**Kick-off: machine-tending cell with a six-axis arm**

Small turning shops keep a person at the lathe just to swap parts. We want to sell them a free-standing cell whose six-axis arm loads blanks and takes finished parts out. Plan on 40 cells a year.

**The work**
- Blanks are sawn aluminium, 50 mm across, 35 mm high, 185 g. They come back turned to 48 mm or more, wet with coolant.
- One filling holds at least 18 blanks, loaded by a standing operator 900 to 1,100 mm above the floor.
- The machine waits at most 5 s for each swap of a finished part for a blank.

**The arm**
- Payload 6 kg at the tool flange, including whatever holds the parts. The flange is to ISO 9409-1-31.5-4-M5.
- At least 750 mm from the arm's vertical axis to the flange.
- Repeatability ±0.1 mm.

**The site**
- The standing cell, with all that hangs on it, fits a bay of 1.1 by 1.4 m.
- At most 450 kg, for a tail lift. The floor is concrete and may be drilled.
- Supply is one 230 V, 16 A socket and air at 6 bar.
- Coolant mist and chips are everywhere, so mains parts need IP54.

**Safety**
- Loss of air or power must not drop a part or let the arm fall.
- Emergency stop, guard and the machine's own stop work on two channels.

**Money and means**
- Works cost is at most 19,000 euros a cell, and tooling 20,000 euros for the whole product.
- We are a sheet-metal and machining shop. Our press brake can't fold both sides of a deep channel, and two fitters assemble everything.

The designer's answer:

## What 6 kg at full stretch asks of each axis

The links are 305 mm from shoulder to elbow and 365 mm from elbow to wrist, with the forearm's line offset by 120 mm. The flange is 85 mm beyond the wrist. Reach is 95 + 305 + √(120² + 365²) + 85 = 869 mm.

I estimate the upper arm at 7 kg, elbow 9, forearm 4 and wrist 2. Stretched level with 6 kg, J2 holds 9.81 × (7 × 0.15 + 9 × 0.33 + 4 × 0.60 + 2 × 0.69 + 6 × 0.83) ≈ 125 N m. The others follow in the same way.

| Axis | Load | Reducer, rated / peak | Motor at the joint, 75 % efficient |
|---|---|---|---|
| J1 | 11 kg m², no weight | 120 / 300 N m | 179 N m |
| J2 | 125 N m | 167 / 350 | 217 |
| J3 | 52 N m | 67 / 150 | 95 |
| J4 | 9 N m | 22 / 43 | 26 |
| J5 | 9 N m | 18 / 35 | 26 |
| J6 | 6 kg up to 92 mm off axis | 5.4 / 18 | 12 |

Every motor can outdo its reducer, so each drive's current is limited to the reducer's peak. J1 reaches 200°/s in about 3.5 / (300 / 11) = 0.13 s.

The J4 bearing also has to carry the forearm's tilt. I estimate 95 N m of tilt at J3's peak torque, so the unit is bought for 124 N m. J3's end stop is harsher: 9.4 kN × 49 mm = 460 N m tilts it with up to 95 × 460 / 150 ≈ 290 N m, so J4 needs a stronger bearing, sized for the bigger buffers that J3 needs too.

## One cabinet, with the arm at the back

| Choice | Taken | Passed over, and why |
|---|---|---|
| Layout | pallet, arm and controls in a cabinet 800 wide | controls beside it: even turned, 800 + 300 mm fills the 1,100 bay and leaves no room for cables |
| Arm's place | 945 mm behind the front | mid-depth: its foot would cover 445 to 695 mm, and the pallet lies at 255 to 545 |
| Holding parts | two grippers, 45° either side of the flange axis | one gripper: two swings and two pallet visits while the machine waits |
| Staying upright | eight M8 floor anchors | weight alone: 1,920 / (9.81 × 0.30) ≈ 650 kg, over 450 |
| Arm links | sand cast | from solid: a 38 kg block for the base alone; die cast: the dies would eat the tooling money |

The 1,920 N m is my estimate for an emergency stop of J1 to J3. The cell's 350 kg restores 350 × 9.81 × 0.30 = 1,030 N m. With a margin of 1.5 on the stop, each of the four screws on the lifting side takes (2,880 − 1,030) / (0.6 × 4) ≈ 0.8 kN.

## Getting leads through a turning arm

J1 turns ±170°, and ten motor leads outside it would need a thick, swinging loop. Its motor therefore stands 57 mm off the axis and drives a hollow 49:1 reducer through a 25:51 spur pair. The leads rise through a fixed tube of 31 mm bore. J4 is hollow too, with its motor on a belt. J2, J3 and J6 carry their motors on the axis, which needs no extra gearing.

Each motor has a power lead and an encoder lead. Two conduits carry those of J3 to J6 into the upper arm and out of it. The wrist's leads have plugs behind the elbow's side cover, so the J4 belt can be changed. The thin air and sensor lines run in three lengths: the first hangs in a loop outside J1, and the last is a bought spiral whose tail slides through an eye on the fork.

## A one-sided upper arm

The upper arm lies wholly beside the elbow, so the forearm can fold past it. It is a trough closed by a 6 mm cover. J2's end stop bends it edgewise with 12.5 kN × 67 mm = 840 N m. Even if all of that reached mid-length, it would give only 840,000 × 75 / 4.8 million ≈ 13 MPa, and twice that with buffers twice as thick. That way, casting sets its 7 mm wall, not strength; sideways bending at J1's end stop is still to be checked.

## Stops that must survive a runaway

J1, J2 and J3 meet steel blocks between polyurethane buffers, 1° beyond the controller's limits. At full speed J1 brings ½ × 11 × 3.49² = 67 J. Two buffers share the work, one for each direction, and each takes about 5.8 cm³ × 12 J/cm³ = 70 J. The buffers of J1 and J2 have only 2 to 3 J to spare, and in a runaway the motor pushes on: at J1, 300 N m over up to 8° adds 300 × 0.14 = 42 J. All three axes need bigger buffers, J2 and J3 thicker ones, since length alone would not fit there; the sizes have to be worked out, and they may cost some travel and load the links harder.

## Keeping coolant out of 230 V

Sealing the whole cabinet would mean sealing windows, floor and every seam. Instead, switchgear and drives sit in a welded box behind a gasketed door, and the motors of J2 to J6 under the arm's gasketed covers. J1's motor hangs in the base, which the table's hatch would leave open to the cabinet below. So a gasketed aluminium plate, 160 × 146 × 6 mm, closes the hatch of 124 × 130 from below. It laps the opening by 18 mm at the sides and 8 mm at front and rear; it costs the motor some cooling, which has to be tested. The door's locks squeeze its 12 mm seal to 8.2 mm. The table's 74 grid holes are blind, 12 deep in 20, so nothing drips through them. The arm's foot has an O-ring round the table's hatch.

## Pieces and how 40 a year are made

| Pieces | Material | Process, and what it asks |
|---|---|---|
| Base, shoulder, upper arm, elbow, forearm, wrist, gripper bracket | A356 | sand cast and milled; 1.2° draft, 2.5 mm stock on most machined faces |
| Gear case, motor flanges | 6061-T6 | milled or turned |
| Pinion, wheel | 16MnCr5 | hobbed, case hardened |
| Frame | S235 tube, 60 × 60 × 5 | sawn, welded |
| Columns, panels, control box | DC01, 2 mm | laser cut; most are bent |
| Table, pallet | S235, 20 and 6 mm | cut, drilled, milled |
| Motor caps and shaped covers | PA12 | printed, so no moulds |
| Fingers, stop blocks | C45 | milled |
| Gaskets | NBR, foam | cut from sheet |

The brake can't close a front column, so its inner side is a separate cheek, welded on. J4 and J5 use the same large pulley, and the arm uses only three motor sizes.

Motors, reducers, belts, grippers, drives, safety relay and air units are bought. The grippers open by air and close by spring. Their fingers span 47 to 53 mm, which covers blanks and turned parts.

## Building it, and getting back in

1. Weld and coat the frame; fit the floor pan and table. At about 95 kg, the table is too heavy for two fitters without a hoist.
2. Bolt down the base and lower in the finished J1 drive.
3. Add shoulder, upper arm, elbow and forearm, with the drives that they carry. Output dowels are pressed into bare links, so no pressing force crosses a reducer.
4. Thread the leads, then close the covers and, from below, the hatch.
5. Add grippers, pallet, front panel, columns with shims, air set, control box and side panels.
6. Level, anchor, confirm the anchors to the controller, and only then set zeros by the notches and test the stops.

The J1 motor comes out downward through the hatch, once its plate is off. The control box's stepped top leaves that way free.

## Check against the brief

| Target | Verdict |
|---|---|
| 18 blanks | met: 7 × 3 = 21 pockets |
| Loading height | met: pallet top at 971 mm |
| 5 s at the machine | to be tested; swapping grippers takes 180 / 450 = 0.4 s at full speed |
| 6 kg | met by the torques above, on estimated link masses |
| ISO flange | met: four M5 on 31.5 mm, 40 mm outside, 20 mm recess, and a 5 mm hole for the locating pin, which sits in the gripper bracket. One pin through flange and J6 would stand proud of the face, so a 3 mm dowel clocks the flange on J6; it takes 4 of the flange's 10 mm and leaves the hole 6 deep |
| 750 mm reach | met: 869 |
| ±0.1 mm | to be tested; J1's spur backlash alone gives 0.16 / 38.25 / 49 × 869 ≈ 0.07 mm of total play |
| Bay 1.1 × 1.4 m | met: about 0.97 × 1.25 m with buttons, air lines, pendant cable and the conduits of the arm, parked over the pallet |
| 450 kg | met by estimate, 350 kg; to be weighed |
| 230 V, 16 A; 6 bar | current to be tested: 2,500 W / 230 V = 11 A at a power factor of 1, and servo drives usually have a lower one. Below 0.68 it passes 16 A, and the drives need a choke or a lower power limit. Air not shown: the grippers are specified at 6 bar, which leaves nothing for losses on the way, so the maker has to give their lowest opening pressure |
| IP54 | to be tested, J1's motor above its hatch plate included |
| Nothing drops | spring-closed grippers and a brake on every motor; to be tested |
| Two-channel stops | met in the circuit, with two safety relay inputs for each; the guard itself isn't in the model, only its socket, and has to be fitted before the cell runs; to be tested |
| 19,000 euros, 20,000 tooling | not costed, which has to be done before release; sand castings, printed covers, shared pulley and few motor sizes serve them |

Trade-offs, and what they leave open:
- The cell must not run before it is anchored. The controller therefore keeps the drives off until a fitter has confirmed the anchors.
- Only the controller keeps the elbow off the shoulder in some poses. A runaway could drive them together, so this stays open until a further stop or safe position monitoring prevents it.
- The middle of the base's front wall may stay slightly porous, away from threads and seals. A first casting must prove tight there, or the foundry has to change its feeding.
- Leads twist inside J1, J4 and J5, and their life is untested. J4 asks 180° / 0.4 m = 450° a metre, more than robot cable usually allows, so it needs a longer free length or leads rated for that.
- Large sheets and sawn tubes are deburred by hand.

The model that follows still has the undersized buffers and J4 bearing. J1 to J3 so miss what a runaway asks of their stops, and that holds up its release.

design.py (build123d, millimetres) builds the pieces and their assembly, and ends with product, the parts list, where each made piece names the folder of its shop programs. Its other words: bodies: what moves as one, the first standing still; joins: how the copies of a body hold; joints: a tree, each at 0 in the pose drawn; stops: copies that meet at the end of a range; couples: gears, screws, belts and cables; followers: pushed along until they touch; cables: drawn only; order: each copy with the way it comes from, and how far; show: about six seconds of the product at work; yearly: how many are made in a year; spec: the ratings, loads, sizes and flows of such a product; drives: what moves each axis; tools: tool points with their payload. Part 1 of 6:

FILE: design.py
"""Machine-tending cell: a six-axis arm with a double gripper on a cabinet that carries a pallet of blanks."""

import functools
import math
from typing import NamedTuple

from build123d import *


# ---------------------------------------------------------------- screws and holes
PITCH = {3: 0.5, 4: 0.7, 5: 0.8, 6: 1, 8: 1.25, 10: 1.5, 12: 1.75, 16: 2, 20: 1.5, 22: 1, 25: 1.5, 32: 1.5}
CLEARANCE = {3: 3.4, 4: 4.5, 5: 5.5, 6: 6.6, 8: 9, 10: 11, 12: 14}
HEAD = {3: 5.5, 4: 7, 5: 8.5, 6: 10, 8: 13, 10: 16, 12: 18}  # ISO 4762
COUNTERBORE = {3: 6.5, 4: 8, 5: 10, 6: 11, 8: 15, 10: 18, 12: 20}
HEX_KEY = {3: 2.5, 4: 3, 5: 4, 6: 5, 8: 6, 10: 8, 12: 10}
CAP_HEAD, LOW_HEAD, BUTTON_HEAD, COUNTERSUNK = "ISO4762", "DIN7984", "ISO7380", "ISO10642"
DRILL_POINT = 140
LEAD_IN = 0.5  # chamfer on bores, spigots and shaft ends
PLAY = 0.06  # in pilots too wide for the boring head, and in the second hole of a dowel
FRAME_HOLE = 6.6  # for M5 into the welded frame
PRINT_HOLE = {3: 3.8, 4: 4.9}  # for screws through sintered covers
STOCK = 2.5  # on the machined faces of castings
DRAFT = 1.2  # degrees
AXES = {"+X": (1, 0, 0), "-X": (-1, 0, 0), "+Y": (0, 1, 0), "-Y": (0, -1, 0), "+Z": (0, 0, 1), "-Z": (0, 0, -1)}
UP = (Align.CENTER, Align.CENTER, Align.MIN)
DOWN = (Align.CENTER, Align.CENTER, Align.MAX)


def facing(at, axis):
    """A place whose z axis points along the named axis."""
    return Location(Plane(at, x_dir=(0, 1, 0) if axis[1] == "X" else (1, 0, 0), z_dir=AXES[axis]))


def ring(place, pcd, count, start=None):
    """Places on a bolt circle; they straddle the x axis unless start is given."""
    first = 180 / count if start is None else start
    return [place * Rot(0, 0, first + k * 360 / count) * Pos(pcd / 2, 0, 0) for k in range(count)]


class Bolts(NamedTuple):
    """A screwed joint. Each seat lies on the tapped face with z toward the head, which bears grip above it."""

    name: str
    seats: list
    d: int
    length: float
    grip: float
    kind: str = CAP_HEAD
    through: float = 0  # thickness of the wall, if it is tapped right through
    hole: float = 0  # in the clamped piece, if wider than the medium fit
    fine: float = 0  # pitch, if not the usual one

    @property
    def pitch(self):
        return self.fine or PITCH[self.d]

    @property
    def clearance(self):
        return self.hole or CLEARANCE[self.d]

    @property
    def thread(self):
        return self.through or math.ceil(2 * (self.length - self.grip + 1.5 * self.pitch)) / 2

    @property
    def drilled(self):
        return self.through or self.thread + math.ceil(3.2 * self.pitch) / 2

    @property
    def copies(self):
        return [f"{self.name}-{k + 1}" for k in range(len(self.seats))]

    def seen_from(self, place):
        """The same joint in the coordinates of a piece that stands at place."""
        return self._replace(seats=[place.inverse() * seat for seat in self.seats])

    def placed(self, place):
        return self._replace(seats=[place * seat for seat in self.seats])


# Every cover of the arm lies on a gasket: NBR under metal plates, closed-cell NBR foam under sintered shells
RUBBER, FOAM = (1, 0.8), (1.5, 1)  # thickness as cut, and as fitted
ON_RUBBER, ON_FOAM = Pos(0, 0, RUBBER[1]), Pos(0, 0, FOAM[1])

# ---------------------------------------------------------------- the arm's skeleton
TABLE_TOP, TABLE_T, ARM_Y = 960, 20, 945  # the J1 axis stands on the table's centre line
J2_FORWARD, J2_HEIGHT, UPPER_ARM_LENGTH = 95, 365, 305
J4_OFFSET, FOREARM_LENGTH, FLANGE_X = 120, 365, 85
POSE = (-39.8, 48.1, 108.5, 38, 62, 20.2)  # J1 from the front, J2 from upright, J3 to J5 from straight, J6 from level
RANGES = ((-170, 170), (-100, 120), (-55, 155), (-180, 180), (-120, 120), (-360, 360))  # the controller's limits
OVERRUN = 1  # degrees from these limits to the hard stops of J1, J2 and J3
TRAVELS = [(low - OVERRUN, high + OVERRUN) for low, high in RANGES[:3]] + list(RANGES[3:])
# The controller also couples J2 and J3, which keeps elbow and forearm 10 clear of the shoulder: J3 stays above 15 while J2 is
# below -20, above 45 while J2 is below -90, and below 150 while J2 is above 90
SEAT_DEPTH = 0.5  # the arm stands on bare steel: its seat is milled flat and masked for coating

# Each link has x forward, y along the shoulder's axis toward the motor caps, and z up.
ARM_PLACE = Location((0, ARM_Y, TABLE_TOP), (0, 0, -90))
BASE = ARM_PLACE * Pos(0, 0, -SEAT_DEPTH)
SHOULDER = BASE * Rot(0, 0, POSE[0])
J2_ON_SHOULDER = Pos(J2_FORWARD, 0, J2_HEIGHT)
UPPER_ARM = SHOULDER * J2_ON_SHOULDER * Rot(0, POSE[1] - 90, 0)
ELBOW = UPPER_ARM * Pos(UPPER_ARM_LENGTH, 0, 0) * Rot(0, POSE[2], 0)
FOREARM = ELBOW * Pos(FOREARM_LENGTH, 0, J4_OFFSET) * Rot(POSE[3], 0, 0)
WRIST = FOREARM * Rot(0, POSE[4], 0)
TOOL = WRIST * Pos(FLANGE_X, 0, 0) * Rot(POSE[5], 0, 0)
CELL = Location()


# ---------------------------------------------------------------- motors and reducers
class Motor(NamedTuple):
    """An AC servo with shaft seal, brake and encoder; the flange's face is z = 0 and the shaft points up."""

    watts: int
    torque: float
    amps: float  # at that torque
    square: float
    flange: float
    pilot: float
    pcd: float
    screw: int
    screws: int
    shaft: float
    shaft_length: float
    key: tuple  # DIN 6885: width, height above the shaft, depth of the hub's keyway
    end_thread: int  # in the shaft's end
    lengths: tuple  # stator, brake, encoder
    socket: float  # height of the sockets on the +x side
    grams: tuple  # stator, winding, one bearing, rotor, brake, encoder

    def bolts(self, name, length, through=0):
        return Bolts(name, ring(facing((0, 0, 0), "-Z"), self.pcd, self.screws, 45), self.screw, length, self.flange, through=through)

    def end_bolt(self, name=""):
        """It clamps the web of a reducer's input on the shaft's end."""
        return Bolts(name, [Pos(0, 0, self.shaft_length)], self.end_thread, *END_SCREWS[self.end_thread])


MOTOR_750 = Motor(750, 2.39, 4.3, 80, 8, 70, 90, 6, 4, 19, 35, (6, 2.5, 2.8), 5, (72, 31, 25), 10, (650, 850, 70, 650, 520, 130))
MOTOR_400 = Motor(400, 1.27, 2.8, 60, 7, 50, 70, 5, 4, 14, 30, (5, 2, 2.3), 5, (65, 30, 24), 8, (380, 400, 30, 330, 320, 100))
MOTOR_100 = Motor(100, 0.32, 1, 40, 5, 30, 46, 4, 2, 8, 25, (3, 1.2, 1.4), 3, (48, 26, 22), 6, (190, 92, 9, 105, 160, 50))
MOTOR_PILOT_HEIGHT = 2.5
END_SCREWS = {5: (12, 4), 3: (8, 3)}  # thread: length, web under the head


class Reducer(NamedTuple):
    """A reducer with its own output bearing; z = 0 is the input side of its flange and the output looks up."""

    kind: str
    ratio: int
    rated: float
    od: float
    flange: float
    body: float  # pilot on the input side
    neck: float  # on the output side
    depth: float
    height: float
    output: float
    output_t: float
    teeth: float  # diameter of the mesh
    shaft: float
    bore: float
    case_pcd: float
    output_pcd: float
    grams: tuple  # housing, bearing, output, input, disc or flexspline
    input_end: tuple = ()  # diameter, length outside the body, bolt circle: for a gear or pulley
    motor: Motor = None  # if one sits on the axis


J1 = Reducer("cycloidal reducer, hollow, angular-contact output bearings", 49, 120, 147, 12, 110, 110, 18, 26, 92, 15, 90, 44, 36, 133, 72, (1510, 170, 700, 265, 265), (54, 5, 45))
J2 = Reducer("cycloidal reducer, angular-contact output bearings", 121, 167, 145, 14, 120, 120, 30, 34, 98, 19, 92, 30, 19, 133, 74, (2280, 290, 1130, 320, 330), motor=MOTOR_750)
J3 = Reducer("strain wave reducer 25, crossed roller output", 100, 67, 107, 10, 86, 86, 22, 26, 68, 15, 63, 24, 14, 96, 50, (850, 125, 380, 170, 50), motor=MOTOR_400)
J4 = Reducer("strain wave reducer 17, hollow, crossed roller output", 80, 22, 84, 7, 64, 64, 28.5, 20, 50, 10, 44, 24, 19, 74, 40, (660, 34, 127, 140, 35), (32, 7, 25.5))
J5 = Reducer("strain wave reducer 17, flat, crossed roller output", 80, 18, 80, 6, 62, 62, 5, 18, 50, 10, 44, 24, 19, 72, 40, (265, 30, 127, 90, 13), (32, 2.8, 25.5))
J6 = Reducer("strain wave reducer 14, crossed roller output", 50, 5.4, 68, 6, 55, 50, 20, 16, 40, 9, 35, 14, 8, 61.5, 30, (320, 17, 85, 55, 20), motor=MOTOR_100)
OUTPUT_PROUD, OUTPUT_PILOT = 3, 2  # an output stands out of its housing, and enters its link
RUNNING_GAP, INPUT_GAP = 0.3, 1.5  # inside a reducer; at each end of an input that a motor's shaft carries
MOTOR_FLANGE_T = {J2: 16, J3: 14, J6: 8}
MOTOR_FLANGE_SPIGOT = 2
J4_TILT = 124  # N m that the J4 unit's bearing is rated for; the forearm with 6 kg puts 95 on it at the peak torque of J3

# Grease is kept in by the output seals, the motors' shaft seals, O-rings and a lip seal on the J1 cable tube. The J1 gears run in
# their reducer's grease, which goes in and drains from below while a plug in the output is out for the air. J2 has two plugs,
# to fill and to drain. A centre plug tops up J3 and J6; its hole, as in J2, also lets in the screw of the motor's shaft.
# J4 and J5 are closed and greased for life
O_RING_GROOVE = {1: (1.35, 0.77), 1.5: (2, 1.15)}  # cord: width, depth
BACK_O_RINGS = {J1: (114, 1.5), J2: (95, 1.5), J3: (65, 1.5), J6: (37, 1)}  # bore, cord; in a groove of the reducer's rear face
PILOT_CORD = 1.5  # of the O-ring under a motor's pilot
PILOT_RECESS = MOTOR_PILOT_HEIGHT + O_RING_GROOVE[PILOT_CORD][1]
GREASE_PLUG, CENTRE_PLUG = Bolts("Grease plug", [], 8, 8, 0, fine=1), Bolts("Centre plug", [], 12, 10, 0, fine=1.5)
J2_PORT_CIRCLE, PORT_ROOM = 40, 3  # the link's hole is so much wider than the plug
PORT_ACCESS = {J1: GREASE_PLUG.d + PORT_ROOM, J2: J2_PORT_CIRCLE + GREASE_PLUG.d + PORT_ROOM, J3: CENTRE_PLUG.d + PORT_ROOM}


def ports(unit, plug, pcd=0, count=1):
    return plug._replace(seats=ring(Pos(0, 0, unit.height), pcd, count, 90), through=unit.output_t)


OUTPUT_PORTS = {J1: [ports(J1, GREASE_PLUG, J1.output_pcd)], J2: [ports(J2, GREASE_PLUG, J2_PORT_CIRCLE, 2), ports(J2, CENTRE_PLUG)], J3: [ports(J3, CENTRE_PLUG)], J4: [], J5: [], J6: [ports(J6, GREASE_PLUG)]}
LARGE_PIN, SMALL_PIN = (5, 12), (3, 8)
PIN_ROOM = 1  # under the free end of an output's dowel


def pin_size(unit):
    """A dowel clocks each reducer's case. Another clocks its output; that one is pressed into the link, so no force crosses the gearing."""
    return LARGE_PIN if unit in (J1, J2, J3) else SMALL_PIN


def case_pin(unit):
    return facing((unit.case_pcd / 2, 0, unit.flange), "-Z") if unit is J5 else Pos(unit.case_pcd / 2, 0, 0)


def output_pin(unit):
    return Pos(unit.output_pcd / 2, 0, unit.height)


def pilot_o_ring(motor):
    return motor.pilot - 1 - 2 * PILOT_CORD, PILOT_CORD


def back_o_ring_seat(unit):
    return Pos(0, 0, -unit.depth if unit.motor else 0)


def case_bolts(name, unit, count, d, length, seat_on_top=False):
    face = facing((0, 0, unit.flange), "-Z") if seat_on_top else Location()
    return Bolts(name, ring(face, unit.case_pcd, count), d, length, unit.flange)


def output_bolts(name, unit, count, d, length, grip):
    return Bolts(name, ring(Pos(0, 0, unit.height), unit.output_pcd, count), d, length, grip)


def input_bolts(name, unit, d, length, grip):
    return Bolts(name, ring(facing((0, 0, -unit.depth - unit.input_end[1]), "-Z"), unit.input_end[2], 6, 0), d, length, grip)


def flange_bolts(name, unit, pcd, d, length):
    return Bolts(name, ring(facing((0, 0, -unit.depth), "-Z"), pcd, 4, 0), d, length, MOTOR_FLANGE_T[unit] - d - 0.5)


def motor_face(unit):
    return Pos(0, 0, -unit.depth - MOTOR_FLANGE_T[unit])


# Screws of each reducer, in its own coordinates
J1_CASE, J1_OUTPUT, J1_INPUT = case_bolts("J1 case screw", J1, 8, 6, 22), output_bolts("J1 output screw", J1, 8, 6, 20, 10), input_bolts("J1 wheel screw", J1, 4, 16, 9.5)
J2_CASE, J2_OUTPUT, J2_BACK = case_bolts("J2 case screw", J2, 12, 6, 25), output_bolts("J2 output screw", J2, 8, 8, 25, 14), flange_bolts("J2 flange screw", J2, 106, 5, 20)
J3_CASE, J3_OUTPUT, J3_BACK = case_bolts("J3 case screw", J3, 8, 5, 20), output_bolts("J3 output screw", J3, 8, 6, 25, 14), flange_bolts("J3 flange screw", J3, 75, 4, 16)
J4_CASE, J4_OUTPUT, J4_INPUT = case_bolts("J4 case screw", J4, 8, 3, 14), output_bolts("J4 output screw", J4, 8, 3, 14, 8), input_bolts("J4 pulley screw", J4, 3, 14, 10)
J5_CASE, J5_OUTPUT, J5_INPUT = case_bolts("J5 case screw", J5, 8, 3, 12, True)._replace(through=8), output_bolts("J5 output screw", J5, 8, 3, 12, 6), input_bolts("J5 pulley screw", J5, 3, 14, 10)
J6_CASE, J6_BACK = case_bolts("J6 case screw", J6, 8, 3, 12), flange_bolts("J6 flange screw", J6, 45, 3, 10)
J6_OUTPUT = Bolts("J6 output screw", ring(Pos(0, 0, J6.height), J6.output_pcd, 4, 0)[1:], 4, 12, 5.5)  # the dowel has the fourth place
J1_MOTOR_BOLTS, J2_MOTOR_BOLTS, J3_MOTOR_BOLTS = MOTOR_750.bolts("J1 motor screw", 16), MOTOR_750.bolts("J2 motor screw", 18), MOTOR_400.bolts("J3 motor screw", 16)
J4_MOTOR_BOLTS, J5_MOTOR_BOLTS, J6_MOTOR_BOLTS = MOTOR_100.bolts("J4 motor screw", 10, 4), MOTOR_100.bolts("J5 motor screw", 10, 4), MOTOR_100.bolts("J6 motor screw", 12, 8)
J2_END, J3_END, J6_END = MOTOR_750.end_bolt("J2 shaft screw"), MOTOR_400.end_bolt("J3 shaft screw"), MOTOR_100.end_bolt("J6 shaft screw")


class Stop(NamedTuple):
    """A steel block between two buffers, in a channel that curves about the axis."""

    radius: float
    channel: float  # its width
    floor: float  # along the reducer's axis
    half_angle: float  # of the block
    buffer: tuple  # width, height, length

    @property
    def reach(self):
        """Degrees from a buffer's face to the centre of the channel's round end."""
        return math.degrees((self.buffer[2] - self.channel / 2) / self.radius)


# Hard stops. The buffers are polyurethane of 70 Shore D, which at 40 % takes 12 J a cm3 and pushes back with 55 MPa.
# At full speed and reach with 6 kg, rotor and weight included, J1 brings 67 J, J2 61 and J3 25. Their buffers take 70, 63 and
# 31 J within 8 degrees, and end at 12.5, 12.5 and 9.4 kN.
STOPS = {J1: Stop(91, 24, -13, 14, (19, 12, 27)), J2: Stop(67, 15, 42, 32, (12, 19, 24)), J3: Stop(49, 13, 35, 42, (10, 17, 16))}
# At J2 and J3 the block sits on the reducer's flange under two longer case screws; a hardened dowel, good for 26 kN, takes its
# blow. Its two horns run in a channel of the upper arm's hub, whose ends hold the buffers
STOP_BLOCK_T, STOP_BLOCK_ROOM, STOP_DOWEL = 15, 1, (6, 20)


def stop_bolts(name, case, first, count):
    """The case screws that stay plain, and those that also hold the block."""
    plain = case._replace(seats=case.seats[:first] + case.seats[first + count :])
    return plain, case._replace(name=name, seats=case.seats[first : first + count], length=case.length + STOP_BLOCK_T, grip=case.grip + STOP_BLOCK_T)


(J2_PLAIN, J2_STOP), (J3_PLAIN, J3_STOP) = stop_bolts("J2 stop screw", J2_CASE, 8, 2), stop_bolts("J3 stop screw", J3_CASE, 0, 2)

# Belts and pulleys, HTD 3M
BELT_PITCH, BELT_WIDTH, SMALL_TEETH, LARGE_TEETH, J4_BELT_TEETH, J5_BELT_TEETH = 3, 9, 30, 40, 67, 115
PULLEY_FACE, PULLEY_RIM, PULLEY_HUB = 10.3, 1.2, 7.5  # of the small pulley, whose flanges guide the belt
PULLEY_WIDTH = PULLEY_FACE + 2 * PULLEY_RIM
PULLEY_RECESS = (J4.input_end[0] + 0.04, 1.5)  # it centres the large pulley on its reducer's input: diameter, depth
LARGE_PULLEY_WIDTH = J4_INPUT.grip + PULLEY_RECESS[1]
GROOVE_D, GROOVE_DEPTH, BELT_LAND = 2.05, 1.28, 0.38
MOTOR_PLATE_T, SLOT_TRAVEL = 4, 4


def pitch_radius(teeth):
    return teeth * BELT_PITCH / (2 * math.pi)


def belt_centres(teeth):
    free = BELT_PITCH * (teeth - (SMALL_TEETH + LARGE_TEETH) / 2)
    return (free + math.sqrt(free**2 - 8 * (pitch_radius(LARGE_TEETH) - pitch_radius(SMALL_TEETH)) ** 2)) / 4


def pulley_seat(unit):
    """The large pulley's face toward its reducer."""
    return Pos(0, 0, PULLEY_RECESS[1] - unit.depth - unit.input_end[1])


def belt_plane(unit):
    """The middle of the belt, along a reducer's axis."""
    return pulley_seat(unit).position.Z - PULLEY_WIDTH / 2


# ---------------------------------------------------------------- base and J1
FOOT_LENGTH, FOOT_WIDTH, FOOT_T, FOOT_CORNER = 250, 290, 20, 28
BASE_WIDTH, BASE_CORNER, BASE_HEIGHT, WALL = 220, 72, 196, 7
PAD_X, PAD_WIDTH, PAD_HEIGHT, PAD_STOCK = -128, 140, 186, 5.8  # for the connector plate
BASE_WINDOW = (108, 134, 103)  # width, height, centre
CASE_T, CASE_WIDTH, CASE_CORNER, CASE_BOSS_R, CASE_FLOOR, CASE_CAVITY = 18, 212, 68, 62, 17, 83
GEAR_MODULE, PINION_TEETH, WHEEL_TEETH, BACKLASH = 1.5, 25, 51, 0.08
WHEEL_WIDTH, WHEEL_RECESS, PINION_WIDTH, PINION_HUB, PINION_HUB_LENGTH, PINION_POCKET = 16, 2, 17, 33, 12, 46
WHEEL_HEAD_ROOM = (55, WHEEL_WIDTH - WHEEL_RECESS - J1_INPUT.grip, 0.8)  # one recess for all screw heads: diameter, depth, corner
GEAR_CENTRES = GEAR_MODULE * (PINION_TEETH + WHEEL_TEETH) / 2
J1_SEAT, J1_MOTOR_Z = BASE_HEIGHT + CASE_T, 158
J1_PLACE, J1_MOTOR = Pos(0, 0, J1_SEAT), Location((GEAR_CENTRES, 0, J1_MOTOR_Z), (0, 0, 90))
J1_TUBE = (34, 31, 92, 38, 3)  # outside, bore, length, collar and its thickness
J1_TUBE_SEAL = (J1_TUBE[0], 47, 7)  # it sits in the J1 output and runs on the tube: shaft, outside, width
J1_GUIDE_BORE, J4_CLAMP_BORE = 27, 9  # the leads are 25 across at J1 and pass loosely; at J4 they are 9.3 and are gripped
CASE_PORTS = GREASE_PLUG._replace(seats=[facing((0, y, J1_MOTOR_Z), "-Z") for y in (-32, 32)], through=CASE_FLOOR)  # reached through the connector plate's window
# At J1 the block is a dog that slides between its buffers in the gear case, shut in by the skirt, and its lug stands in a groove
# under the skirt. Where a guard asks for less range, a dog with a longer lug takes its place
DOG_PLAY, DOG_LUG, STOP_GROOVE = 0.5, 18, (19, 9)  # the lug's diameter; the groove's width and depth
FOOT_WASHER, FOOT_SINK, FOOT_FLOOR, LOW_HEAD_HEIGHT = (13, 24, 2.5), 26, 10.5, 7  # ISO 7089 under a low head, which stays flush
FOOT_BOLTS = Bolts("Foot screw", [Pos(x, y, 0) for x in (-100, 100) for y in (-120, 120)], 12, 30, FOOT_FLOOR + FOOT_WASHER[2], LOW_HEAD, TABLE_T)  # 35 N m: 49 MPa under the washer
MOTOR_HATCH = (124, 130, 10, 40)  # in the table, to take the J1 motor out downward: width, length, corner, ahead of the axis
FOOT_SEAL, FOOT_CORD, FOOT_GROOVE = (236, 220, 52, -4), 2, (3, 1.5)  # an O-ring round the hatch: length, width, corner, offset; its groove
FOOT_DOWELS = [Pos(0, y, 0) for y in (-128, 128)]
CASE_BOLTS = Bolts("Gear case screw", ring(Pos(0, 0, BASE_HEIGHT), 214, 4), 10, 25, 7)
CASE_DOWELS = [Pos(s * 92, s * 58, BASE_HEIGHT) for s in (-1, 1)]
DOWEL, DOWEL_DEPTH = (6, 16), 9
DOWEL_SLOT = (DOWEL[0] + 2, DOWEL[0] + PLAY)  # the second dowel under the foot only clocks it

# Connector plate and battery board at the rear of the base
PLATE_PLACE = facing((PAD_X, 0, BASE_WINDOW[2]), "-X") * Rot(0, 0, 180)  # x across, y up
PLATE_SIZE, PLATE_T = (134, 156), 6
PLATE_BOLTS = Bolts("Connector plate screw", [Pos(x, y, 0) for x in (-61, 61) for y in (-70, 70)], 4, 14, PLATE_T, BUTTON_HEAD)
CONNECTORS = [Pos(x, -22, PLATE_T) for x in (-27, 27)]
CONNECTOR_CUTOUT, CONNECTOR_FLANGE, CONNECTOR_HOOD = (35, 65), (43, 93, 4), (43, 73, 52)  # size 10B
CONNECTOR_BOLTS = Bolts("Connector screw", [at * Pos(x, y, 0) for at in CONNECTORS for x in (-16, 16) for y in (-41.5, 41.5)], 4, 10, CONNECTOR_FLANGE[2], BUTTON_HEAD, PLATE_T)
BOARD_T, BOARD_STANDOFF = 1.6, 8
BATTERY_BOARD, BATTERY_BOARD_HOLES = (102, 42), [(x, y) for x in (-46, 46) for y in (-16, 16)]
BATTERY_PLUG, CELL_HOLDERS, HOLDER_PEGS, PEG_D = (40, 0), [(14, 9.5), (14, -9.5)], [(-2.75, -6), (-49.23, 6)], 2.64  # Keystone 2460, from the plus pin
BATTERY_PLACE = Pos(0, 43, -BOARD_STANDOFF) * Rot(0, 180, 0)
BATTERY_BOLTS = Bolts("Battery board screw", [BATTERY_PLACE * Pos(x, y, 0) for x, y in BATTERY_BOARD_HOLES], 3, 6, BOARD_T)
BATTERY_STUDS = Bolts("Battery standoff", [seat * Pos(0, 0, -BOARD_STANDOFF) for seat in BATTERY_BOLTS.seats], 3, 0, 0, through=PLATE_T)

# ---------------------------------------------------------------- shoulder and J2
SKIRT_D, SKIRT_Z, SKIRT_HEIGHT, SHOULDER_HOLE = 228, J1_SEAT + 2, 19, 52
COLUMN_REAR, COLUMN_FRONT, COLUMN_NEAR, COLUMN_FAR = -88, 64, 82, -58
COLUMN_TOP, COLUMN_SLOPE = 410, 17  # at the rear; degrees
BARREL_R, J2_CAP_Y, J2_SEAT_Y = 79, 88, -62
J2_CAP = (72, 68, 60, 12)  # radius at the foot and at the crown, height, edge
J2_ROOM_R = 58
J2_PLACE = J2_ON_SHOULDER * facing((0, J2_SEAT_Y, 0), "-Y")
J2_MOTOR = motor_face(J2) * Rot(0, 0, 180)
CAP_WALL, CAP_RIM, CAP_GRIP = 3, 7, 12
J2_CAP_PLACE = J2_ON_SHOULDER * facing((0, J2_CAP_Y, 0), "+Y")
J2_CAP_BOLTS = Bolts("Shoulder cap screw", ring(Location(), 2 * (J2_CAP[0] - CAP_RIM), 3, 0), 4, 20, CAP_GRIP, hole=PRINT_HOLE[4])
LID_SIZE, LID_T, LID_CORNER, LID_OPENING, LID_WALL = 98, 3, 10, 85, 14  # over the screws of J1
LID_PLACE = Pos(COLUMN_REAR, 0, COLUMN_TOP) * Rot(0, -COLUMN_SLOPE, 0) * Pos(-COLUMN_REAR / math.cos(math.radians(COLUMN_SLOPE)) - 1, 0, -LID_T - 1)
LID_BOLTS = Bolts("Shoulder lid screw", ring(Location(), 112, 4), 4, 10, LID_T, COUNTERSUNK)
GLAND_SPOT, CONDUIT_SPOT, CONDUIT_DIP, CONDUIT_BOSS = 36, 43, 12, (48, 8)  # the conduit dips, to pass under the upper arm at both ends of J2
SHOULDER_CONDUIT = Location((36, COLUMN_FAR + 4.5, 269), (CONDUIT_DIP, 0, 0)) * facing((0, 0, 0), "-Y")
SHOULDER_GLAND = facing((COLUMN_REAR + 2, 20, 272), "-X")

# ---------------------------------------------------------------- upper arm
ARM_ROOT_R, ARM_TIP_R, ARM_INNER_Y, ARM_OUTER_Y, ARM_EDGE = 82, 65, -92, -142, 10
HUB_Y = J2_SEAT_Y - J2.height  # both outputs meet the upper arm here
J2_HUB_R, J3_HUB_R, HUB_GAP, HUB_FLOOR = 79, 62, 2, 14
J3_SEAT_Y = HUB_Y + J3.height
J2_ON_ARM, J3_ON_ARM = facing((0, J2_SEAT_Y, 0), "-Y"), facing((UPPER_ARM_LENGTH, J3_SEAT_Y, 0), "-Y")
ARM_COVER_T, ARM_COVER_EDGE, ARM_BOSS_INSET = 6, 4, 8
ARM_TAPER = (ARM_ROOT_R - ARM_TIP_R) / UPPER_ARM_LENGTH
ARM_BOSSES = [(x, s * (ARM_ROOT_R - ARM_TAPER * x - ARM_BOSS_INSET)) for x in (20, 150, 285) for s in (-1, 1)] + [(ARM_BOSS_INSET - ARM_ROOT_R, 0), (UPPER_ARM_LENGTH + ARM_TIP_R - ARM_BOSS_INSET, 0)]
ARM_COVER_PLACE = facing((0, ARM_OUTER_Y, 0), "-Y")
ARM_COVER_BOLTS = Bolts("Upper arm cover screw", [Pos(x, z, 0) for x, z in ARM_BOSSES], 4, 14, ARM_COVER_T, COUNTERSUNK)
ARM_CONDUITS = [Pos(x, 0, ARM_COVER_T) for x in (85, 225)]

# ---------------------------------------------------------------- elbow, J3 and J4
ELBOW_REAR, ELBOW_FRONT, ELBOW_ROOF, ELBOW_HEEL, ELBOW_NEAR, ELBOW_FAR = -88, 112, 170, 22, 62, -58
ELBOW_CHAMFER, ELBOW_END_WALL, ELBOW_FAR_WALL = (16, 22), 14, 13
ELBOW_BARREL_R, J3_CAP_Y, J3_ROOM_R = 64, 76, 50
J3_CAP = (63, 59, 54, 11)
J3_PLACE, J3_MOTOR = facing((0, J3_SEAT_Y, 0), "-Y"), motor_face(J3) * Rot(0, 0, 90)
J3_CAP_PLACE = facing((0, J3_CAP_Y, 0), "+Y") * Rot(0, 0, -90)
J3_CAP_BOLTS = Bolts("Elbow cap screw", ring(Location(), 2 * (J3_CAP[0] - CAP_RIM), 3, 0), 4, 20, CAP_GRIP, hole=PRINT_HOLE[4])
COLLAR_D, SNOUT_X, J4_SEAT_X, J4_WALL_X, J4_BACK_FACE = 110, 135, 118, 100, 88
J4_PLACE = facing((J4_SEAT_X, 0, J4_OFFSET), "+X")
J4_STANDOFF, J4_CENTRES = 40, belt_centres(J4_BELT_TEETH)
J4_PLATE_PLACE = facing((J4_WALL_X - J4_STANDOFF - MOTOR_PLATE_T, 0, J4_OFFSET), "+X")  # x across, y up
J4_MOTOR = Location((0, -J4_CENTRES, 0), (0, 0, 90))
J4_PLATE_BOLTS = Bolts("J4 plate screw", ring(facing((0, 0, MOTOR_PLATE_T), "-Z"), 78, 4), 4, 10, MOTOR_PLATE_T)
J4_STUDS = Bolts("J4 standoff", [J4_PLATE_PLACE * seat * Pos(0, 0, -J4_STANDOFF) for seat in J4_PLATE_BOLTS.seats], 4, 0, 0, through=J4_SEAT_X - J4_WALL_X)
J4_TUBE = (18.2, 16.5, 80, 22, 2)  # a plug of 12 passes beside three leads of 4 or less
REAR_OPENING, REAR_COVER_DEPTH = (80, 112, 102), 24  # width, height, centre
REAR_COVER_PLACE = facing((ELBOW_REAR, 0, 0), "-X") * Rot(0, 0, 180)  # x toward the far side, y up
REAR_COVER_BOLTS = Bolts("Rear cover screw", [Pos(x, z, 0) for x in (-48, 48) for z in (56, 136)], 4, 16, 9, hole=PRINT_HOLE[4])
SIDE_WINDOW, ROOF_BOSSES, ROOF_BOSS_R = (140, 64, 12, 119), (-36, 58), 7  # length, height, centre
SIDE_COVER_PLACE, SIDE_COVER_T = facing((0, ELBOW_FAR, 0), "-Y"), 4
SIDE_COVER_BOLTS = Bolts("Side cover screw", [Pos(x, z, 0) for x, z in [(x, ELBOW_ROOF - 2) for x in ROOF_BOSSES] + [(-68, 119), (92, 119), (-48, 78), (60, 78)]], 4, 12, SIDE_COVER_T, BUTTON_HEAD)
ELBOW_CONDUIT, ELBOW_GLAND = Pos(40, 108, SIDE_COVER_T), Pos(70, 136, SIDE_COVER_T)  # clear of the upper arm at both ends of J3

# ---------------------------------------------------------------- forearm and J5; the origin is the wrist's centre
J4_ON_FOREARM = facing((J4_SEAT_X - FOREARM_LENGTH, 0, 0), "+X")
RING_T, SPIGOT_D, SPIGOT_LENGTH, RING_POCKET = 10, 92, 18, 54
RING_Z = J4.height - OUTPUT_PILOT  # the forearm flange's rear face, along J4
FOREARM_REAR = J4_SEAT_X - FOREARM_LENGTH + RING_Z + RING_T
COLLAR_BOLTS = Bolts("Collar screw", [Rot(a, 0, 0) * Pos(FOREARM_REAR + SPIGOT_LENGTH / 2, 0, SPIGOT_D / 2) for a in range(0, 360, 60)], 5, 16, 8, COUNTERSUNK)
FORK_INNER, FORK_OUTER, FORK_ROOT, FORK_R, FORK_HEEL, WRIST_HUB_Y = 36, 44, -82, 47, (-135, 43), 34
NECK_ROWS = [(-196, 55, 55, 54), (-175, 52.5, 52.5, 42), (-150, 49, 50, 24), (-120, 47.6, 48.5, 12), (-84, 47.6, 47.5, 9)]  # x, half width, half height, corner
J5_PLACE = facing((0, FORK_OUTER + J5.flange, 0), "-Y")
J5_CENTRES = belt_centres(J5_BELT_TEETH)
J5_PLATE_PLACE = facing((-J5_CENTRES, FORK_OUTER, 0), "+Y")
J5_MOTOR = Rot(0, 0, 180)
J5_PLATE, J5_WINDOW, IDLE_WINDOW = (54, 68), (52, 44, -122), (60, 44, -126)
J5_PLATE_BOLTS = Bolts("J5 plate screw", [Pos(x, y, 0) for x in (-17, 17) for y in (-27.5, 27.5)], 4, 12, MOTOR_PLATE_T, through=FORK_OUTER - FORK_INNER)
FORK_COVER_PLACES = [Rot(turn, 0, 0) * facing((0, FORK_OUTER, 0), "+Y") for turn in (0, 180)]
FORK_COVER_INSET, FORK_COVER_STEP, FORK_COVER_HEIGHT, FORK_COVER_WALL, FORK_STRIP, FORK_BOSS_R = 2, 15, 29, 2.5, (22, 25), 29
FORK_COVER_BOLTS = Bolts("Fork cover screw", [Pos(x, y, 0) for x, y in [(-38, -36), (-38, 36), (-71, -35), (-71, 35), (-166, 0)]], 3, 16, 9, through=FORK_OUTER - FORK_INNER, hole=PRINT_HOLE[3])
BEARING, BEARING_SEAT, BOND_GAP = (40, 52, 7), 7.5, 0.04  # 6808; its outer ring finds its place and is set in retaining compound
TRUNNION_PLACE, TRUNNION_FLANGE, TRUNNION_PILOT, TRUNNION_BORE = facing((0, -FORK_OUTER, 0), "-Y"), (72, 4), 53, 30
TRUNNION_BOLTS = Bolts("Trunnion screw", ring(Location(), 63, 4), 4, 12, TRUNNION_FLANGE[1], through=FORK_OUTER - FORK_INNER)
J5_GUIDE = (TRUNNION_BORE, 36, TRUNNION_FLANGE[1], 26, FORK_OUTER - WRIST_HUB_Y + BEARING[2])  # lines the whole trunnion for the J6 leads: seat, collar, its lift, bore, length
P_CLIP, CLIP_REACH, CLIP_GRIP = (1.2, 10, 4.4, 1), 8, 2.6  # band: thickness, width, hole, bend; from the bore's edge to the screw; over both legs
LEAD_PLUG, PLUG_CLIP_X, PLUG_Z = (12, 42), -65, 8  # diameter, length; the J6 plugs lie in two clips on the idle cheek
PLUG_CLIPS = Bolts("Plug clip screw", [Rot(0, 0, turn) * Pos(PLUG_CLIP_X * side, PLUG_Z + LEAD_PLUG[0] / 2 + CLIP_REACH, 0) * Rot(0, 0, 90) for turn, side in ((0, 1), (180, -1))], 4, 8, CLIP_GRIP, BUTTON_HEAD, FORK_OUTER - FORK_INNER)
# The tool lines slide through an eye, which stands on a flat under the drive side's cheek
GUIDE_SEAT, GUIDE_HEEL, GUIDE_T, GUIDE_EYE = -44, -25, 8, (14, 22, 7)  # the eye: bore, outside, width
GUIDE_PLACE, EYE_PLACE = facing((0, (FORK_INNER + FORK_OUTER) / 2, GUIDE_SEAT), "-Z"), Location(Plane((33, 53, -66), z_dir=(3, -4, -5)))
GUIDE_BOLTS = Bolts("Line guide screw", [GUIDE_PLACE * Pos(x, 0, 0) for x in (-20, -2)], 3, 14, GUIDE_T, hole=PRINT_HOLE[3])

# ---------------------------------------------------------------- wrist and J6
WRIST_REAR, WRIST_HUB_D, WRIST_COVER_DEPTH = -58, 64, 17
WRIST_SECTION, WRIST_ROOM, WRIST_ACCESS = (31.5, 34, 10), (24.5, 25, 11), 48  # half width, half height, corner
WRIST_CHANNEL = (22, 29.5, 5)  # cored under the motor for its plugs and leads: width, depth from the axis, corner
TOOL_FLANGE_D, TOOL_FLANGE_T = 44, 10
J6_SEAT_X = FLANGE_X - TOOL_FLANGE_T - J6.height
J6_PLACE, J6_MOTOR = facing((J6_SEAT_X, 0, 0), "+X"), motor_face(J6) * Rot(0, 0, -90)
WRIST_COVER_PLACE = facing((WRIST_REAR, 0, 0), "-X")
WRIST_COVER_BOLTS = Bolts("Wrist cover screw", [Pos(x, y, 0) for x in (-24, 24) for y in (-25.5, 25.5)], 3, 12, 6, hole=PRINT_HOLE[3])

# ---------------------------------------------------------------- tool; the origin is the flange's face
J6_ON_TOOL = facing((J6_SEAT_X - FLANGE_X, 0, 0), "+X")
FLANGE_FACE = facing((0, 0, 0), "+X")
ISO_PCD, ISO_SPIGOT, ISO_RECESS = 31.5, (39.98, 6), (20, 5)  # ISO 9409-1-31.5-4-M5: 40 h8 outside, 20 H7 inside
ISO_DOWEL, ISO_PIN_HOLE = (5, 10), (5.01, 6)  # the pin is pressed into the bracket and enters the flange's hole: diameter, depth
TOOL_BOLTS = Bolts("Bracket screw", ring(FLANGE_FACE, ISO_PCD, 4), 5, 60, 52, through=TOOL_FLANGE_T)
TOOL_DOWEL = FLANGE_FACE * Pos(ISO_PCD / 2, 0, 0)
FORK_X, BRANCH_D, BRANCH_LENGTH, STEM_D = 45, 60, 42, 46
GRIPPER_PLACES = [Pos(FORK_X, 0, 0) * Rot(0, 90 + lean, 0) * Pos(0, 0, BRANCH_LENGTH) * Rot(0, 0, 90 - 2 * lean) for lean in (-45, 45)]
GRIPPER_D, GRIPPER_HEIGHT, GRIPPER_PILOT, JAW_TOP, JAW_WIDTH, JAW_STROKE = 66, 38, (34, 2), 42, 12, 3
GRIPPER_BOLTS = Bolts("Gripper screw", ring(Location(), 50, 3, 0), 4, 40, 32)
GRIPPER_PIN = Rot(0, 0, 180) * Pos(25, 0, 0)
JAW_ANGLES, JAW_KEY = (60, 180, 300), (24.5, 4, 2)  # a tenon across each jaw places its finger: radius, width, height
BLANK_D, BLANK_HEIGHT = 50, 35
FINGER_INNER, FINGER_OUTER, FINGER_WIDTH, FINGER_STEP, FINGER_HEIGHT = 13, 36, 16, 16, 27
GRIP_TRAVEL = JAW_STROKE / 2  # the fingers meet a blank at mid-stroke: they span 47 to 53, so also a part turned to 48
FINGER_FACE, KEY_SLOT = BLANK_D / 2 - GRIP_TRAVEL, (JAW_KEY[1] + 0.1, JAW_KEY[2] + 0.2)
FINGER_BOLTS = Bolts("Finger screw", [Pos(x, 0, 0) for x in (18.5, 30.5)], 3, 16, 11)
LINE_D, LINE_BUNDLE, CLIP_FLAT = 4, 10, 12  # one tool line, and all four; a clip on a flat of the bracket's stem takes their pull
TOOL_CLIP = Bolts("Line clip screw", [facing((17, STEM_D / 2 - 1, 0), "+Y") * Rot(0, 0, -90)], 4, 8, CLIP_GRIP, BUTTON_HEAD)

# Zero marks: a half-round notch on each side of a joint's seam. They are in line with the upper arm upright, the
# forearm level and all else at 0, so that the encoders can be set again after a flat battery or a new motor or belt.
NOTCH = (3, 4)  # diameter, length


def notch(place, r, angle, z=0, out="+Z"):
    return place * Rot(0, 0, angle) * facing((r, 0, z), out)


J1_MARK, J2_MARK, J3_MARK, J4_MARK = (SKIRT_D / 2, 248), (BARREL_R, -30), (J3_HUB_R + 0.5, -30), (COLLAR_D / 2, 180)  # radius, angle
CASE_NOTCH, SKIRT_NOTCH = notch(J1_PLACE, *J1_MARK), notch(CELL, *J1_MARK, SKIRT_Z, "-Z")
BARREL_NOTCH, ELBOW_NOTCH = notch(J2_PLACE, *J2_MARK), notch(J3_PLACE, *J3_MARK)
HUB_NOTCHES = [notch(place, r, angle - 90, HUB_GAP, "-Z") for place, (r, angle) in ((J2_ON_ARM, J2_MARK), (J3_ON_ARM, J3_MARK))]
SNOUT_NOTCH, RING_NOTCH = notch(J4_PLACE, *J4_MARK, SNOUT_X - J4_SEAT_X), notch(CELL, *J4_MARK, RING_Z, "-Z")
FORK_NOTCH, NOSE_NOTCH = notch(FORK_COVER_PLACES[1], FORK_R, 0), notch(J6_PLACE, J6.od / 2, 180)
FLANGE_NOTCH = notch(CELL, TOOL_FLANGE_D / 2 + 0.5, 180, -TOOL_FLANGE_T - OUTPUT_PILOT, "-Z")

# ---------------------------------------------------------------- cabinet
CELL_WIDTH, CELL_DEPTH, SKIN_BOTTOM, SKIN_TOP, SKIN_T, SKIN_BEND = 800, 1140, 160, 952, 2, 4
COLUMN_WIDTH, COLUMN_DEPTH, COLUMN_CAP_T, COLUMN_CAP_EDGE, INNER_RETURN, COLUMN_RELIEF = 200, 190, 8, 5, 66, 10
TUBE, TUBE_WALL, TUBE_CORNER = 60, 5, 7.5
TABLE_HALF, TABLE_FRONT, TABLE_REAR, TABLE_TONGUE, TABLE_CHAMFER, TABLE_LEDGE = 384, 210, 949, (199, 1075), 5, 17  # its seams to the skin are closed with sealant
POST_X, POST_INSET, FRAME_TOP, LOW_RAIL_Z = (CELL_WIDTH - COLUMN_WIDTH) / 2, 100, TABLE_TOP - TABLE_T, 195
HIGH_RAIL_Z, REAR_Y, FRONT_RAIL_Y, MID_RAIL_Y = FRAME_TOP - TUBE / 2, CELL_DEPTH - POST_INSET, COLUMN_DEPTH + SKIN_T + TUBE / 2, 800
POSTS = [(x, y) for x in (-POST_X, POST_X) for y in (POST_INSET, REAR_Y)]
SIDE_RAIL_LENGTH, CROSS_RAIL_LENGTH = REAR_Y - POST_INSET - TUBE, 2 * POST_X - TUBE
LEG_D, LEG_LENGTH, LEG_SPIGOT = 60, 90, (TUBE - 2 * TUBE_WALL - 1, 10)
FOOT = (90, 22, 24, 9, 80)  # levelling foot: dish, its height, hexagon, its height, stud
# The cell works only when it is anchored: two M8 screws hold each foot to anchors that the site sets in a concrete floor.
# The controller keeps the drives off until a fitter has confirmed the anchors
FOOT_ANCHOR, FOOT_ANCHOR_PCD, FOOT_BOSS = 8, 66, (18, 15)  # screw, distance of the two holes, diameter and height of their bosses
FOOT_NUT = (24, 14.8)  # ISO 4032 M16
FOOT_STUD = Bolts("Levelling foot", [facing((0, 0, -LEG_LENGTH), "-Z")], 16, FOOT[4], SKIN_BOTTOM - LEG_LENGTH - FOOT[1] - FOOT[3] - 10)  # with 10 to adjust
# A column slides on with room at both ends of its brackets. Once it is coated and on, slotted shims fill the room, stacked to suit.
SHIM = (20, 2, 6)  # square, usual stack, slot
BRACKET_LENGTH, BRACKET_T, BRACKET_FLANGE, BRACKET_DROP = COLUMN_WIDTH - 2 * (SKIN_T + SHIM[1]), 5, 35, 22
SETTING_PIN, SETTING_X = 6, 15  # two pins through a bracket and its post set it for welding, and are then drawn
BRACKET_DEPTH = POST_INSET - TUBE / 2 - SKIN_T
COLUMN_HEIGHT = SKIN_TOP - COLUMN_CAP_T - SKIN_BOTTOM
COLUMN_MIDDLE, COLUMN_SCREW_PITCH = SKIN_BOTTOM + COLUMN_HEIGHT / 2, 366
COLUMN_PLACES = [facing((x, SKIN_T, COLUMN_MIDDLE), "-Y") for x in (-POST_X, POST_X)] + [facing((x, CELL_DEPTH - SKIN_T, COLUMN_MIDDLE), "+Y") * Rot(0, 0, 180) for x in (-POST_X, POST_X)]
SIDE_PLACES = [facing((-CELL_WIDTH / 2 + SKIN_T, CELL_DEPTH / 2, 0), "-X") * Rot(0, 0, 180), facing((CELL_WIDTH / 2 - SKIN_T, CELL_DEPTH / 2, 0), "+X")]
FRONT_PLACE, REAR_PLACE = facing((0, COLUMN_DEPTH + SKIN_T, 0), "-Y"), facing((0, REAR_Y + TUBE / 2, 0), "+Y") * Rot(0, 0, 180)
COLUMN_BRACKETS = [Pos(0, k * COLUMN_SCREW_PITCH, 0) for k in (-1, 0, 1)]
SIDE_BRACKETS = [Pos(x, z + 5, 0) for x in (-270, 270) for z in (LOW_RAIL_Z, HIGH_RAIL_Z)]
BRACKET_SEATS, COLUMN_SCREW_X, FLANK_SCREW_DEPTH = [Pos(x, 0, 0) for x in (-55, 55)], 76, 30
FACE_SEATS = [Pos(s * COLUMN_SCREW_X, 0, 0) for s in (-1, 1)]
FLANK_SEATS = [facing((s * BRACKET_LENGTH / 2, 0, SKIN_T - FLANK_SCREW_DEPTH), side) for s, side in ((-1, "-X"), (1, "+X"))]
SHIM_PLACES = [at * seat for seat in FLANK_SEATS for at in COLUMN_BRACKETS]
COLUMN_BOLTS = Bolts("Column screw", [at * Pos(0, 0, SHIM[1]) for at in SHIM_PLACES] + [at * seat for at in COLUMN_BRACKETS for seat in FACE_SEATS], 5, 10, SKIN_T, BUTTON_HEAD, BRACKET_T, FRAME_HOLE)

SIDE_BOLTS = Bolts("Side panel screw", [at * seat for at in SIDE_BRACKETS for seat in BRACKET_SEATS], 5, 8, SKIN_T, BUTTON_HEAD, BRACKET_T, FRAME_HOLE)
END_HOLES = (-176, 176)
END_BOLTS = Bolts("End panel screw", [Pos(x, z, 0) for x in END_HOLES for z in (LOW_RAIL_Z, HIGH_RAIL_Z)], 5, 8, SKIN_T, BUTTON_HEAD, TUBE_WALL, FRAME_HOLE)
FRONT_PANEL_WIDTH, SIDE_PANEL_WIDTH, SIDE_FLANGE, FRONT_FLANGE = CELL_WIDTH - 2 * (COLUMN_WIDTH - SKIN_T), CELL_DEPTH - 2 * COLUMN_DEPTH - 4, 15, 19
REAR_PANEL_WIDTH = 392  # it comes out between the columns and their screw heads
WINDOW, WINDOW_HUMP, WINDOW_LAP, PANE_T = (660, 255, 870), (170, 70, 50), 26, 6  # width, sill, head; the sill's hump: half widths, height
# Each pane is held by eight flush studs in holes that let it expand, with lock nuts left snug
STUD, PANE_HOLE, PANE_NUT, STUD_INSET = (5, 16), 7, (8, 7, 11.8, 1), 12  # the nut: across flats, height, flange and its thickness
STUD_X, STUD_LOW, STUD_HIGH = WINDOW[0] / 2 + WINDOW_LAP - STUD_INSET, WINDOW[1] - WINDOW_LAP + STUD_INSET, WINDOW[2] + WINDOW_LAP - STUD_INSET
WINDOW_STUDS = [Pos(i * STUD_X, STUD_LOW + j * (STUD_HIGH - STUD_LOW) / 2, 0) for i in (-1, 0, 1) for j in (0, 1, 2) if (i, j) != (0, 1)]
STOP_BUTTON, START_BUTTON, RESET_BUTTON = [Pos(0, z - COLUMN_MIDDLE, SKIN_T) for z in (834, 749, 690)]
BUTTON_HOLE = 22.3
PENDANT_GLAND = Pos(-120, 200, SKIN_T)
SIDE_RAIL_HOLES, CROSS_RAIL_HOLES = (-320, 0, 320), (-170, 170)  # from a rail's middle
TABLE_BOLTS = Bolts("Table screw", [Pos(x, CELL_DEPTH / 2 + y, FRAME_TOP) for x in (-POST_X, POST_X) for y in SIDE_RAIL_HOLES] + [Pos(x, y, FRAME_TOP) for x in CROSS_RAIL_HOLES for y in (MID_RAIL_Y, REAR_Y)], 5, 20, TABLE_T - 5.5, CAP_HEAD, TUBE_WALL, FRAME_HOLE)
FRAME_EARTH = Bolts("Frame earth screw", [Pos(CROSS_RAIL_HOLES[1], FRONT_RAIL_Y, LOW_RAIL_Z + TUBE / 2)], 5, 6, 1, through=TUBE_WALL)
GRID_PITCH, GRID_HOLE, GRID_DEPTH = 50, 16, 12  # blind, as the pallet's screw holes are, so that nothing drips into the stand
GRID = [(x, y) for x in range(-325, 326, GRID_PITCH) for y in range(575, 876, GRID_PITCH) if abs(x) > 180 or y < 760]
HATCH_PLACE, HATCH_PLATE = facing((0, ARM_Y - MOTOR_HATCH[3], FRAME_TOP), "-Z"), (160, 146)  # it closes the hatch from below, just behind the middle rail
HATCH_BOLTS = Bolts("Hatch plate screw", [Pos(x, y, 0) for x in (-71, 71) for y in (-62, 62)], 4, 14, PLATE_T, BUTTON_HEAD)
PALLET_SIZE, PALLET_Y, PALLET_T, PALLET_LIFT, POCKET_PITCH, POCKET_D = (665, 290), 400, 6, 5, (92.5, 102), BLANK_D + 1
POCKETS = [(i * POCKET_PITCH[0], j * POCKET_PITCH[1]) for i in range(-3, 4) for j in (-1, 0, 1)]
EMPTY_POCKETS = (POCKETS[0], POCKETS[2])  # their blanks are in the grippers
PALLET_PLACE = Pos(0, PALLET_Y, TABLE_TOP + PALLET_LIFT)
PALLET_BOLTS = Bolts("Pallet screw", [Pos(x, PALLET_Y + y, TABLE_TOP) for x in (-231, -46, 231) for y in (-51, 51)], 6, 20, PALLET_LIFT + PALLET_T, COUNTERSUNK)
SPACER_D = 20
PAN_T, PAN_GAP, PAN_CORNER = 2, 1, 16  # it closes the whole floor, up to the skin and round the posts
PAN_PLACE = facing((0, CELL_DEPTH / 2, LOW_RAIL_Z - TUBE / 2), "-Z")
PAN_BOLTS = Bolts("Floor pan screw", [Pos(x, y, 0) for x in (-POST_X, POST_X) for y in SIDE_RAIL_HOLES], 5, 8, PAN_T, BUTTON_HEAD, TUBE_WALL, FRAME_HOLE)
LIGHTS, LIGHT_SIZE = [Pos(x, 0, PAN_T) for x in (-170, 170)], (16, 700, 8)
PENDANT_PLACE, PENDANT = Pos(300, 972, TABLE_TOP), (164, 206, 22, 38)  # width, length, lift, thickness

# ---------------------------------------------------------------- control box
# All that carries 230 V is in a box of IP54, seam welded to the rear panel, with a gasketed door under key. It slides in on the low
# rear rail. Its top steps back to leave the way free under the table's hatch. Seen from behind: x to the right, y up, z outward.
BOX_WIDTH, BOX_DEPTH, BOX_FLOOR, BOX_STEP, BOX_TOP, HEADER_DEPTH = 380, 280, LOW_RAIL_Z + TUBE / 2, 765, 870, 120
BOX_PLACE = REAR_PLACE * Rot(0, 90, 0)
DOORWAY, DOOR_Y, DOOR_LAP, DOOR_FLANGE = (340, 480, 6), 520, 14, 9.5
DOOR_SEAL = (10, 12)  # width, thickness; the locks squeeze it by a third
LOCK, LOCK_HEAD, LOCK_PLUG, LOCK_NUT = (19, 16, 16), (23, 2.5), 13, (22, 3)  # barrel: thread, across flats, length
CAM, CAM_LAP, LOCK_GRIP = (35, 16, 2), 8, 12.2  # length, width, thickness; from the door's face to the cam
DOOR_PLACE = Pos(0, DOOR_Y, LOCK_GRIP - SKIN_T)  # the door's inner face
LOCKS = [Location((CAM[0] - CAM_LAP - DOORWAY[0] / 2, y, SKIN_T), (0, 0, 180)) for y in (-150, 150)]
KNUCKLE, HINGE_PIN, DOOR_SWING = (10, 30, 6), 6, 95  # barrel, length, from the axis to the welding face; degrees until the door meets the column
HINGES = [facing((DOORWAY[0] / 2 + DOOR_LAP + KNUCKLE[2], DOOR_Y + y, SKIN_T + KNUCKLE[2]), "+Y") for y in (-180, 180)]
FAN, FILTER, FILTER_MAT, VENTS = (120, 38, 105), (126, 8), (120, 5), [Pos(0, y, 0) for y in (-160, 165)]  # the fan blows in below, and the air leaves above
FAN_BOLTS = Bolts("Fan screw", ring(Location(), FAN[2] * math.sqrt(2), 4), 4, 16, SKIN_T + FILTER[1], BUTTON_HEAD)
FILTER_NUT = (4, 7, 3.2)  # ISO 4032
HEADER_Y, SILL_Y = 820, 250  # the fittings stand above and below the door
EARTH_STUD = (5, 10, 6.5, 1)  # ISO 13918 PT, welded on inside and capped for coating: thread, length, flange and its thickness
EARTH_PLACES = (Pos(70, SILL_Y, 0), Pos(120, 40, 0))  # on the panel, on the door
ISOLATOR_PLACE, REAR_SWITCHES = Pos(150, HEADER_Y, SKIN_T), [Pos(82, HEADER_Y + y, SKIN_T) for y in (22, -22)]  # brake release button and its axis selector
REAR_GLANDS = [Pos(x, HEADER_Y, SKIN_T) for x in (-125, -27, 27, -78)] + [Pos(130, SILL_Y, SKIN_T)]  # jaw sensors and valves, two trunk cables, pressure switch, mains
REAR_SOCKETS = [Pos(x, SILL_Y, SKIN_T) for x in (10, -50)]  # for the guard and for the tended machine
BACK_GLANDS = [facing((x, SILL_Y, -BOX_DEPTH), "-Z") for x in (-30, 30, -130)]  # buttons, lights and the frame's earth, pendant
PLATE_STUD = (7.1, 12, 9, 1)  # ISO 13918 IT: diameter, length, flange and its thickness

# Controls on the mounting plate
RACK_T, RACK_SIZE = 4, (334, 470)
RACK_Z = SKIN_T + PLATE_STUD[1] + RACK_T - BOX_DEPTH
RACK = REAR_PLACE * Pos(0, 0, RACK_Z)
RACK_BOLTS = Bolts("Mounting plate screw", [Pos(x, DOOR_Y + y, -RACK_T) for x in (-155, 155) for y in (-225, 225)], 5, 10, RACK_T, BUTTON_HEAD)
DRIVE, CONTROLLER, ENCODER_BOX, EAR = (44, 160, 150), (70, 130, 130), (40, 160, 60), (16, 2)
DRIVE_Y, DRIVE_PITCH = 630, 48
DRIVE_PLACES, CONTROLLER_PLACE, ENCODER_BOX_PLACE = [Pos(DRIVE_PITCH * (k - 2), DRIVE_Y, 0) for k in range(6)], Pos(-130, 425, 0), Pos(-3 * DRIVE_PITCH, DRIVE_Y, 0)


def ear_bolts(name, places, size, plate=RACK_T):
    return Bolts(name, [at * Pos(0, s * (size[1] + EAR[0]) / 2, 0) for at in places for s in (-1, 1)], 4, 6, EAR[1], through=plate)


DRIVE_BOLTS, CONTROLLER_BOLTS = ear_bolts("Drive screw", DRIVE_PLACES, DRIVE), ear_bolts("Controller screw", [CONTROLLER_PLACE], CONTROLLER)
ENCODER_BOX_BOLTS = ear_bolts("Encoder box screw", [ENCODER_BOX_PLACE], ENCODER_BOX)
DIN_RAIL = (35, 7.5, 27, 1)  # EN 60715: width, height, web, thickness
RAIL_LENGTHS, RAIL_PLACES, RAIL_SCREW_INSET = (250, 124), (Pos(40, 345, 0), Pos(104, 460, 0)), 10  # the short one carries the terminals
DIN_BOLTS = Bolts("Rail screw", [at * Pos(s * (length / 2 - RAIL_SCREW_INSET), 0, 0) for at, length in zip(RAIL_PLACES, RAIL_LENGTHS) for s in (-1, 1)], 4, 6, DIN_RAIL[3], BUTTON_HEAD, RACK_T)
DIN_UNITS = {"Supply": (-90, 60, 80, 110), "Safety relay": (-34, 45, 80, 110), "Contactor": (14, 45, 76, 85), "Breaker": (104, 36, 80, 70), "Terminals": (0, 120, 50, 45)}  # x, width, height, depth
BRAKE_BOARD, BRAKE_BOARD_HOLES = (130, 80), [(x, y) for x in (-60, 60) for y in (-35, 35)]
BRAKE_PLUGS = ((-44, 33), (10, 33), (10, -33))  # supply, brakes, inputs
BRAKE_PLACE = Pos(-26, 460, BOARD_STANDOFF)
BRAKE_BOLTS = Bolts("Brake board screw", [BRAKE_PLACE * Pos(x, y, 0) for x, y in BRAKE_BOARD_HOLES], 3, 6, BOARD_T)
BRAKE_STUDS = Bolts("Brake board standoff", [seat * Pos(0, 0, -BOARD_STANDOFF) for seat in BRAKE_BOLTS.seats], 3, 0, 0, through=RACK_T)
EARTH_BOLT, EARTH_LUG = Bolts("Earth screw", [Pos(-110, 315, -RACK_T)], 5, 10, RACK_T + 1), (5.3, 10, 1)
EARTH_NUT = (5, 8, 4.7)  # ISO 4032
RACK_UNITS = (DRIVE_BOLTS, CONTROLLER_BOLTS, ENCODER_BOX_BOLTS, DIN_BOLTS, BRAKE_STUDS)

# The air set hangs in the open on the back of the right rear column, under that column's four upper screws
AIR_PLATE, AIR_PLATE_T = (176, COLUMN_SCREW_PITCH + 24), 5  # its units' screws end 1 short of the column
AIR_PANEL = COLUMN_PLACES[3] * Pos(0, 0, SKIN_T + AIR_PLATE_T)
AIR_BOLTS = Bolts("Air plate screw", [seat * Pos(0, 0, -AIR_PLATE_T) for seat in COLUMN_BOLTS.seats[-4:]], 5, 12, AIR_PLATE_T, BUTTON_HEAD, hole=FRAME_HOLE)
SHUT_OFF, REGULATOR, VALVE = (30, 80, 36), (44, 44, 48), (22, 80, 36)
SHUT_OFF_PLACE, REGULATOR_PLACE, VALVE_PLACES = Pos(-66, 90, 0), Location((0, 150, 0), (0, 0, 90)), [Pos(x, 285, 0) for x in (-25, 15)]
SHUT_OFF_BOLTS, REGULATOR_BOLTS = ear_bolts("Shut-off screw", [SHUT_OFF_PLACE], SHUT_OFF, AIR_PLATE_T), ear_bolts("Regulator screw", [REGULATOR_PLACE], REGULATOR, AIR_PLATE_T)
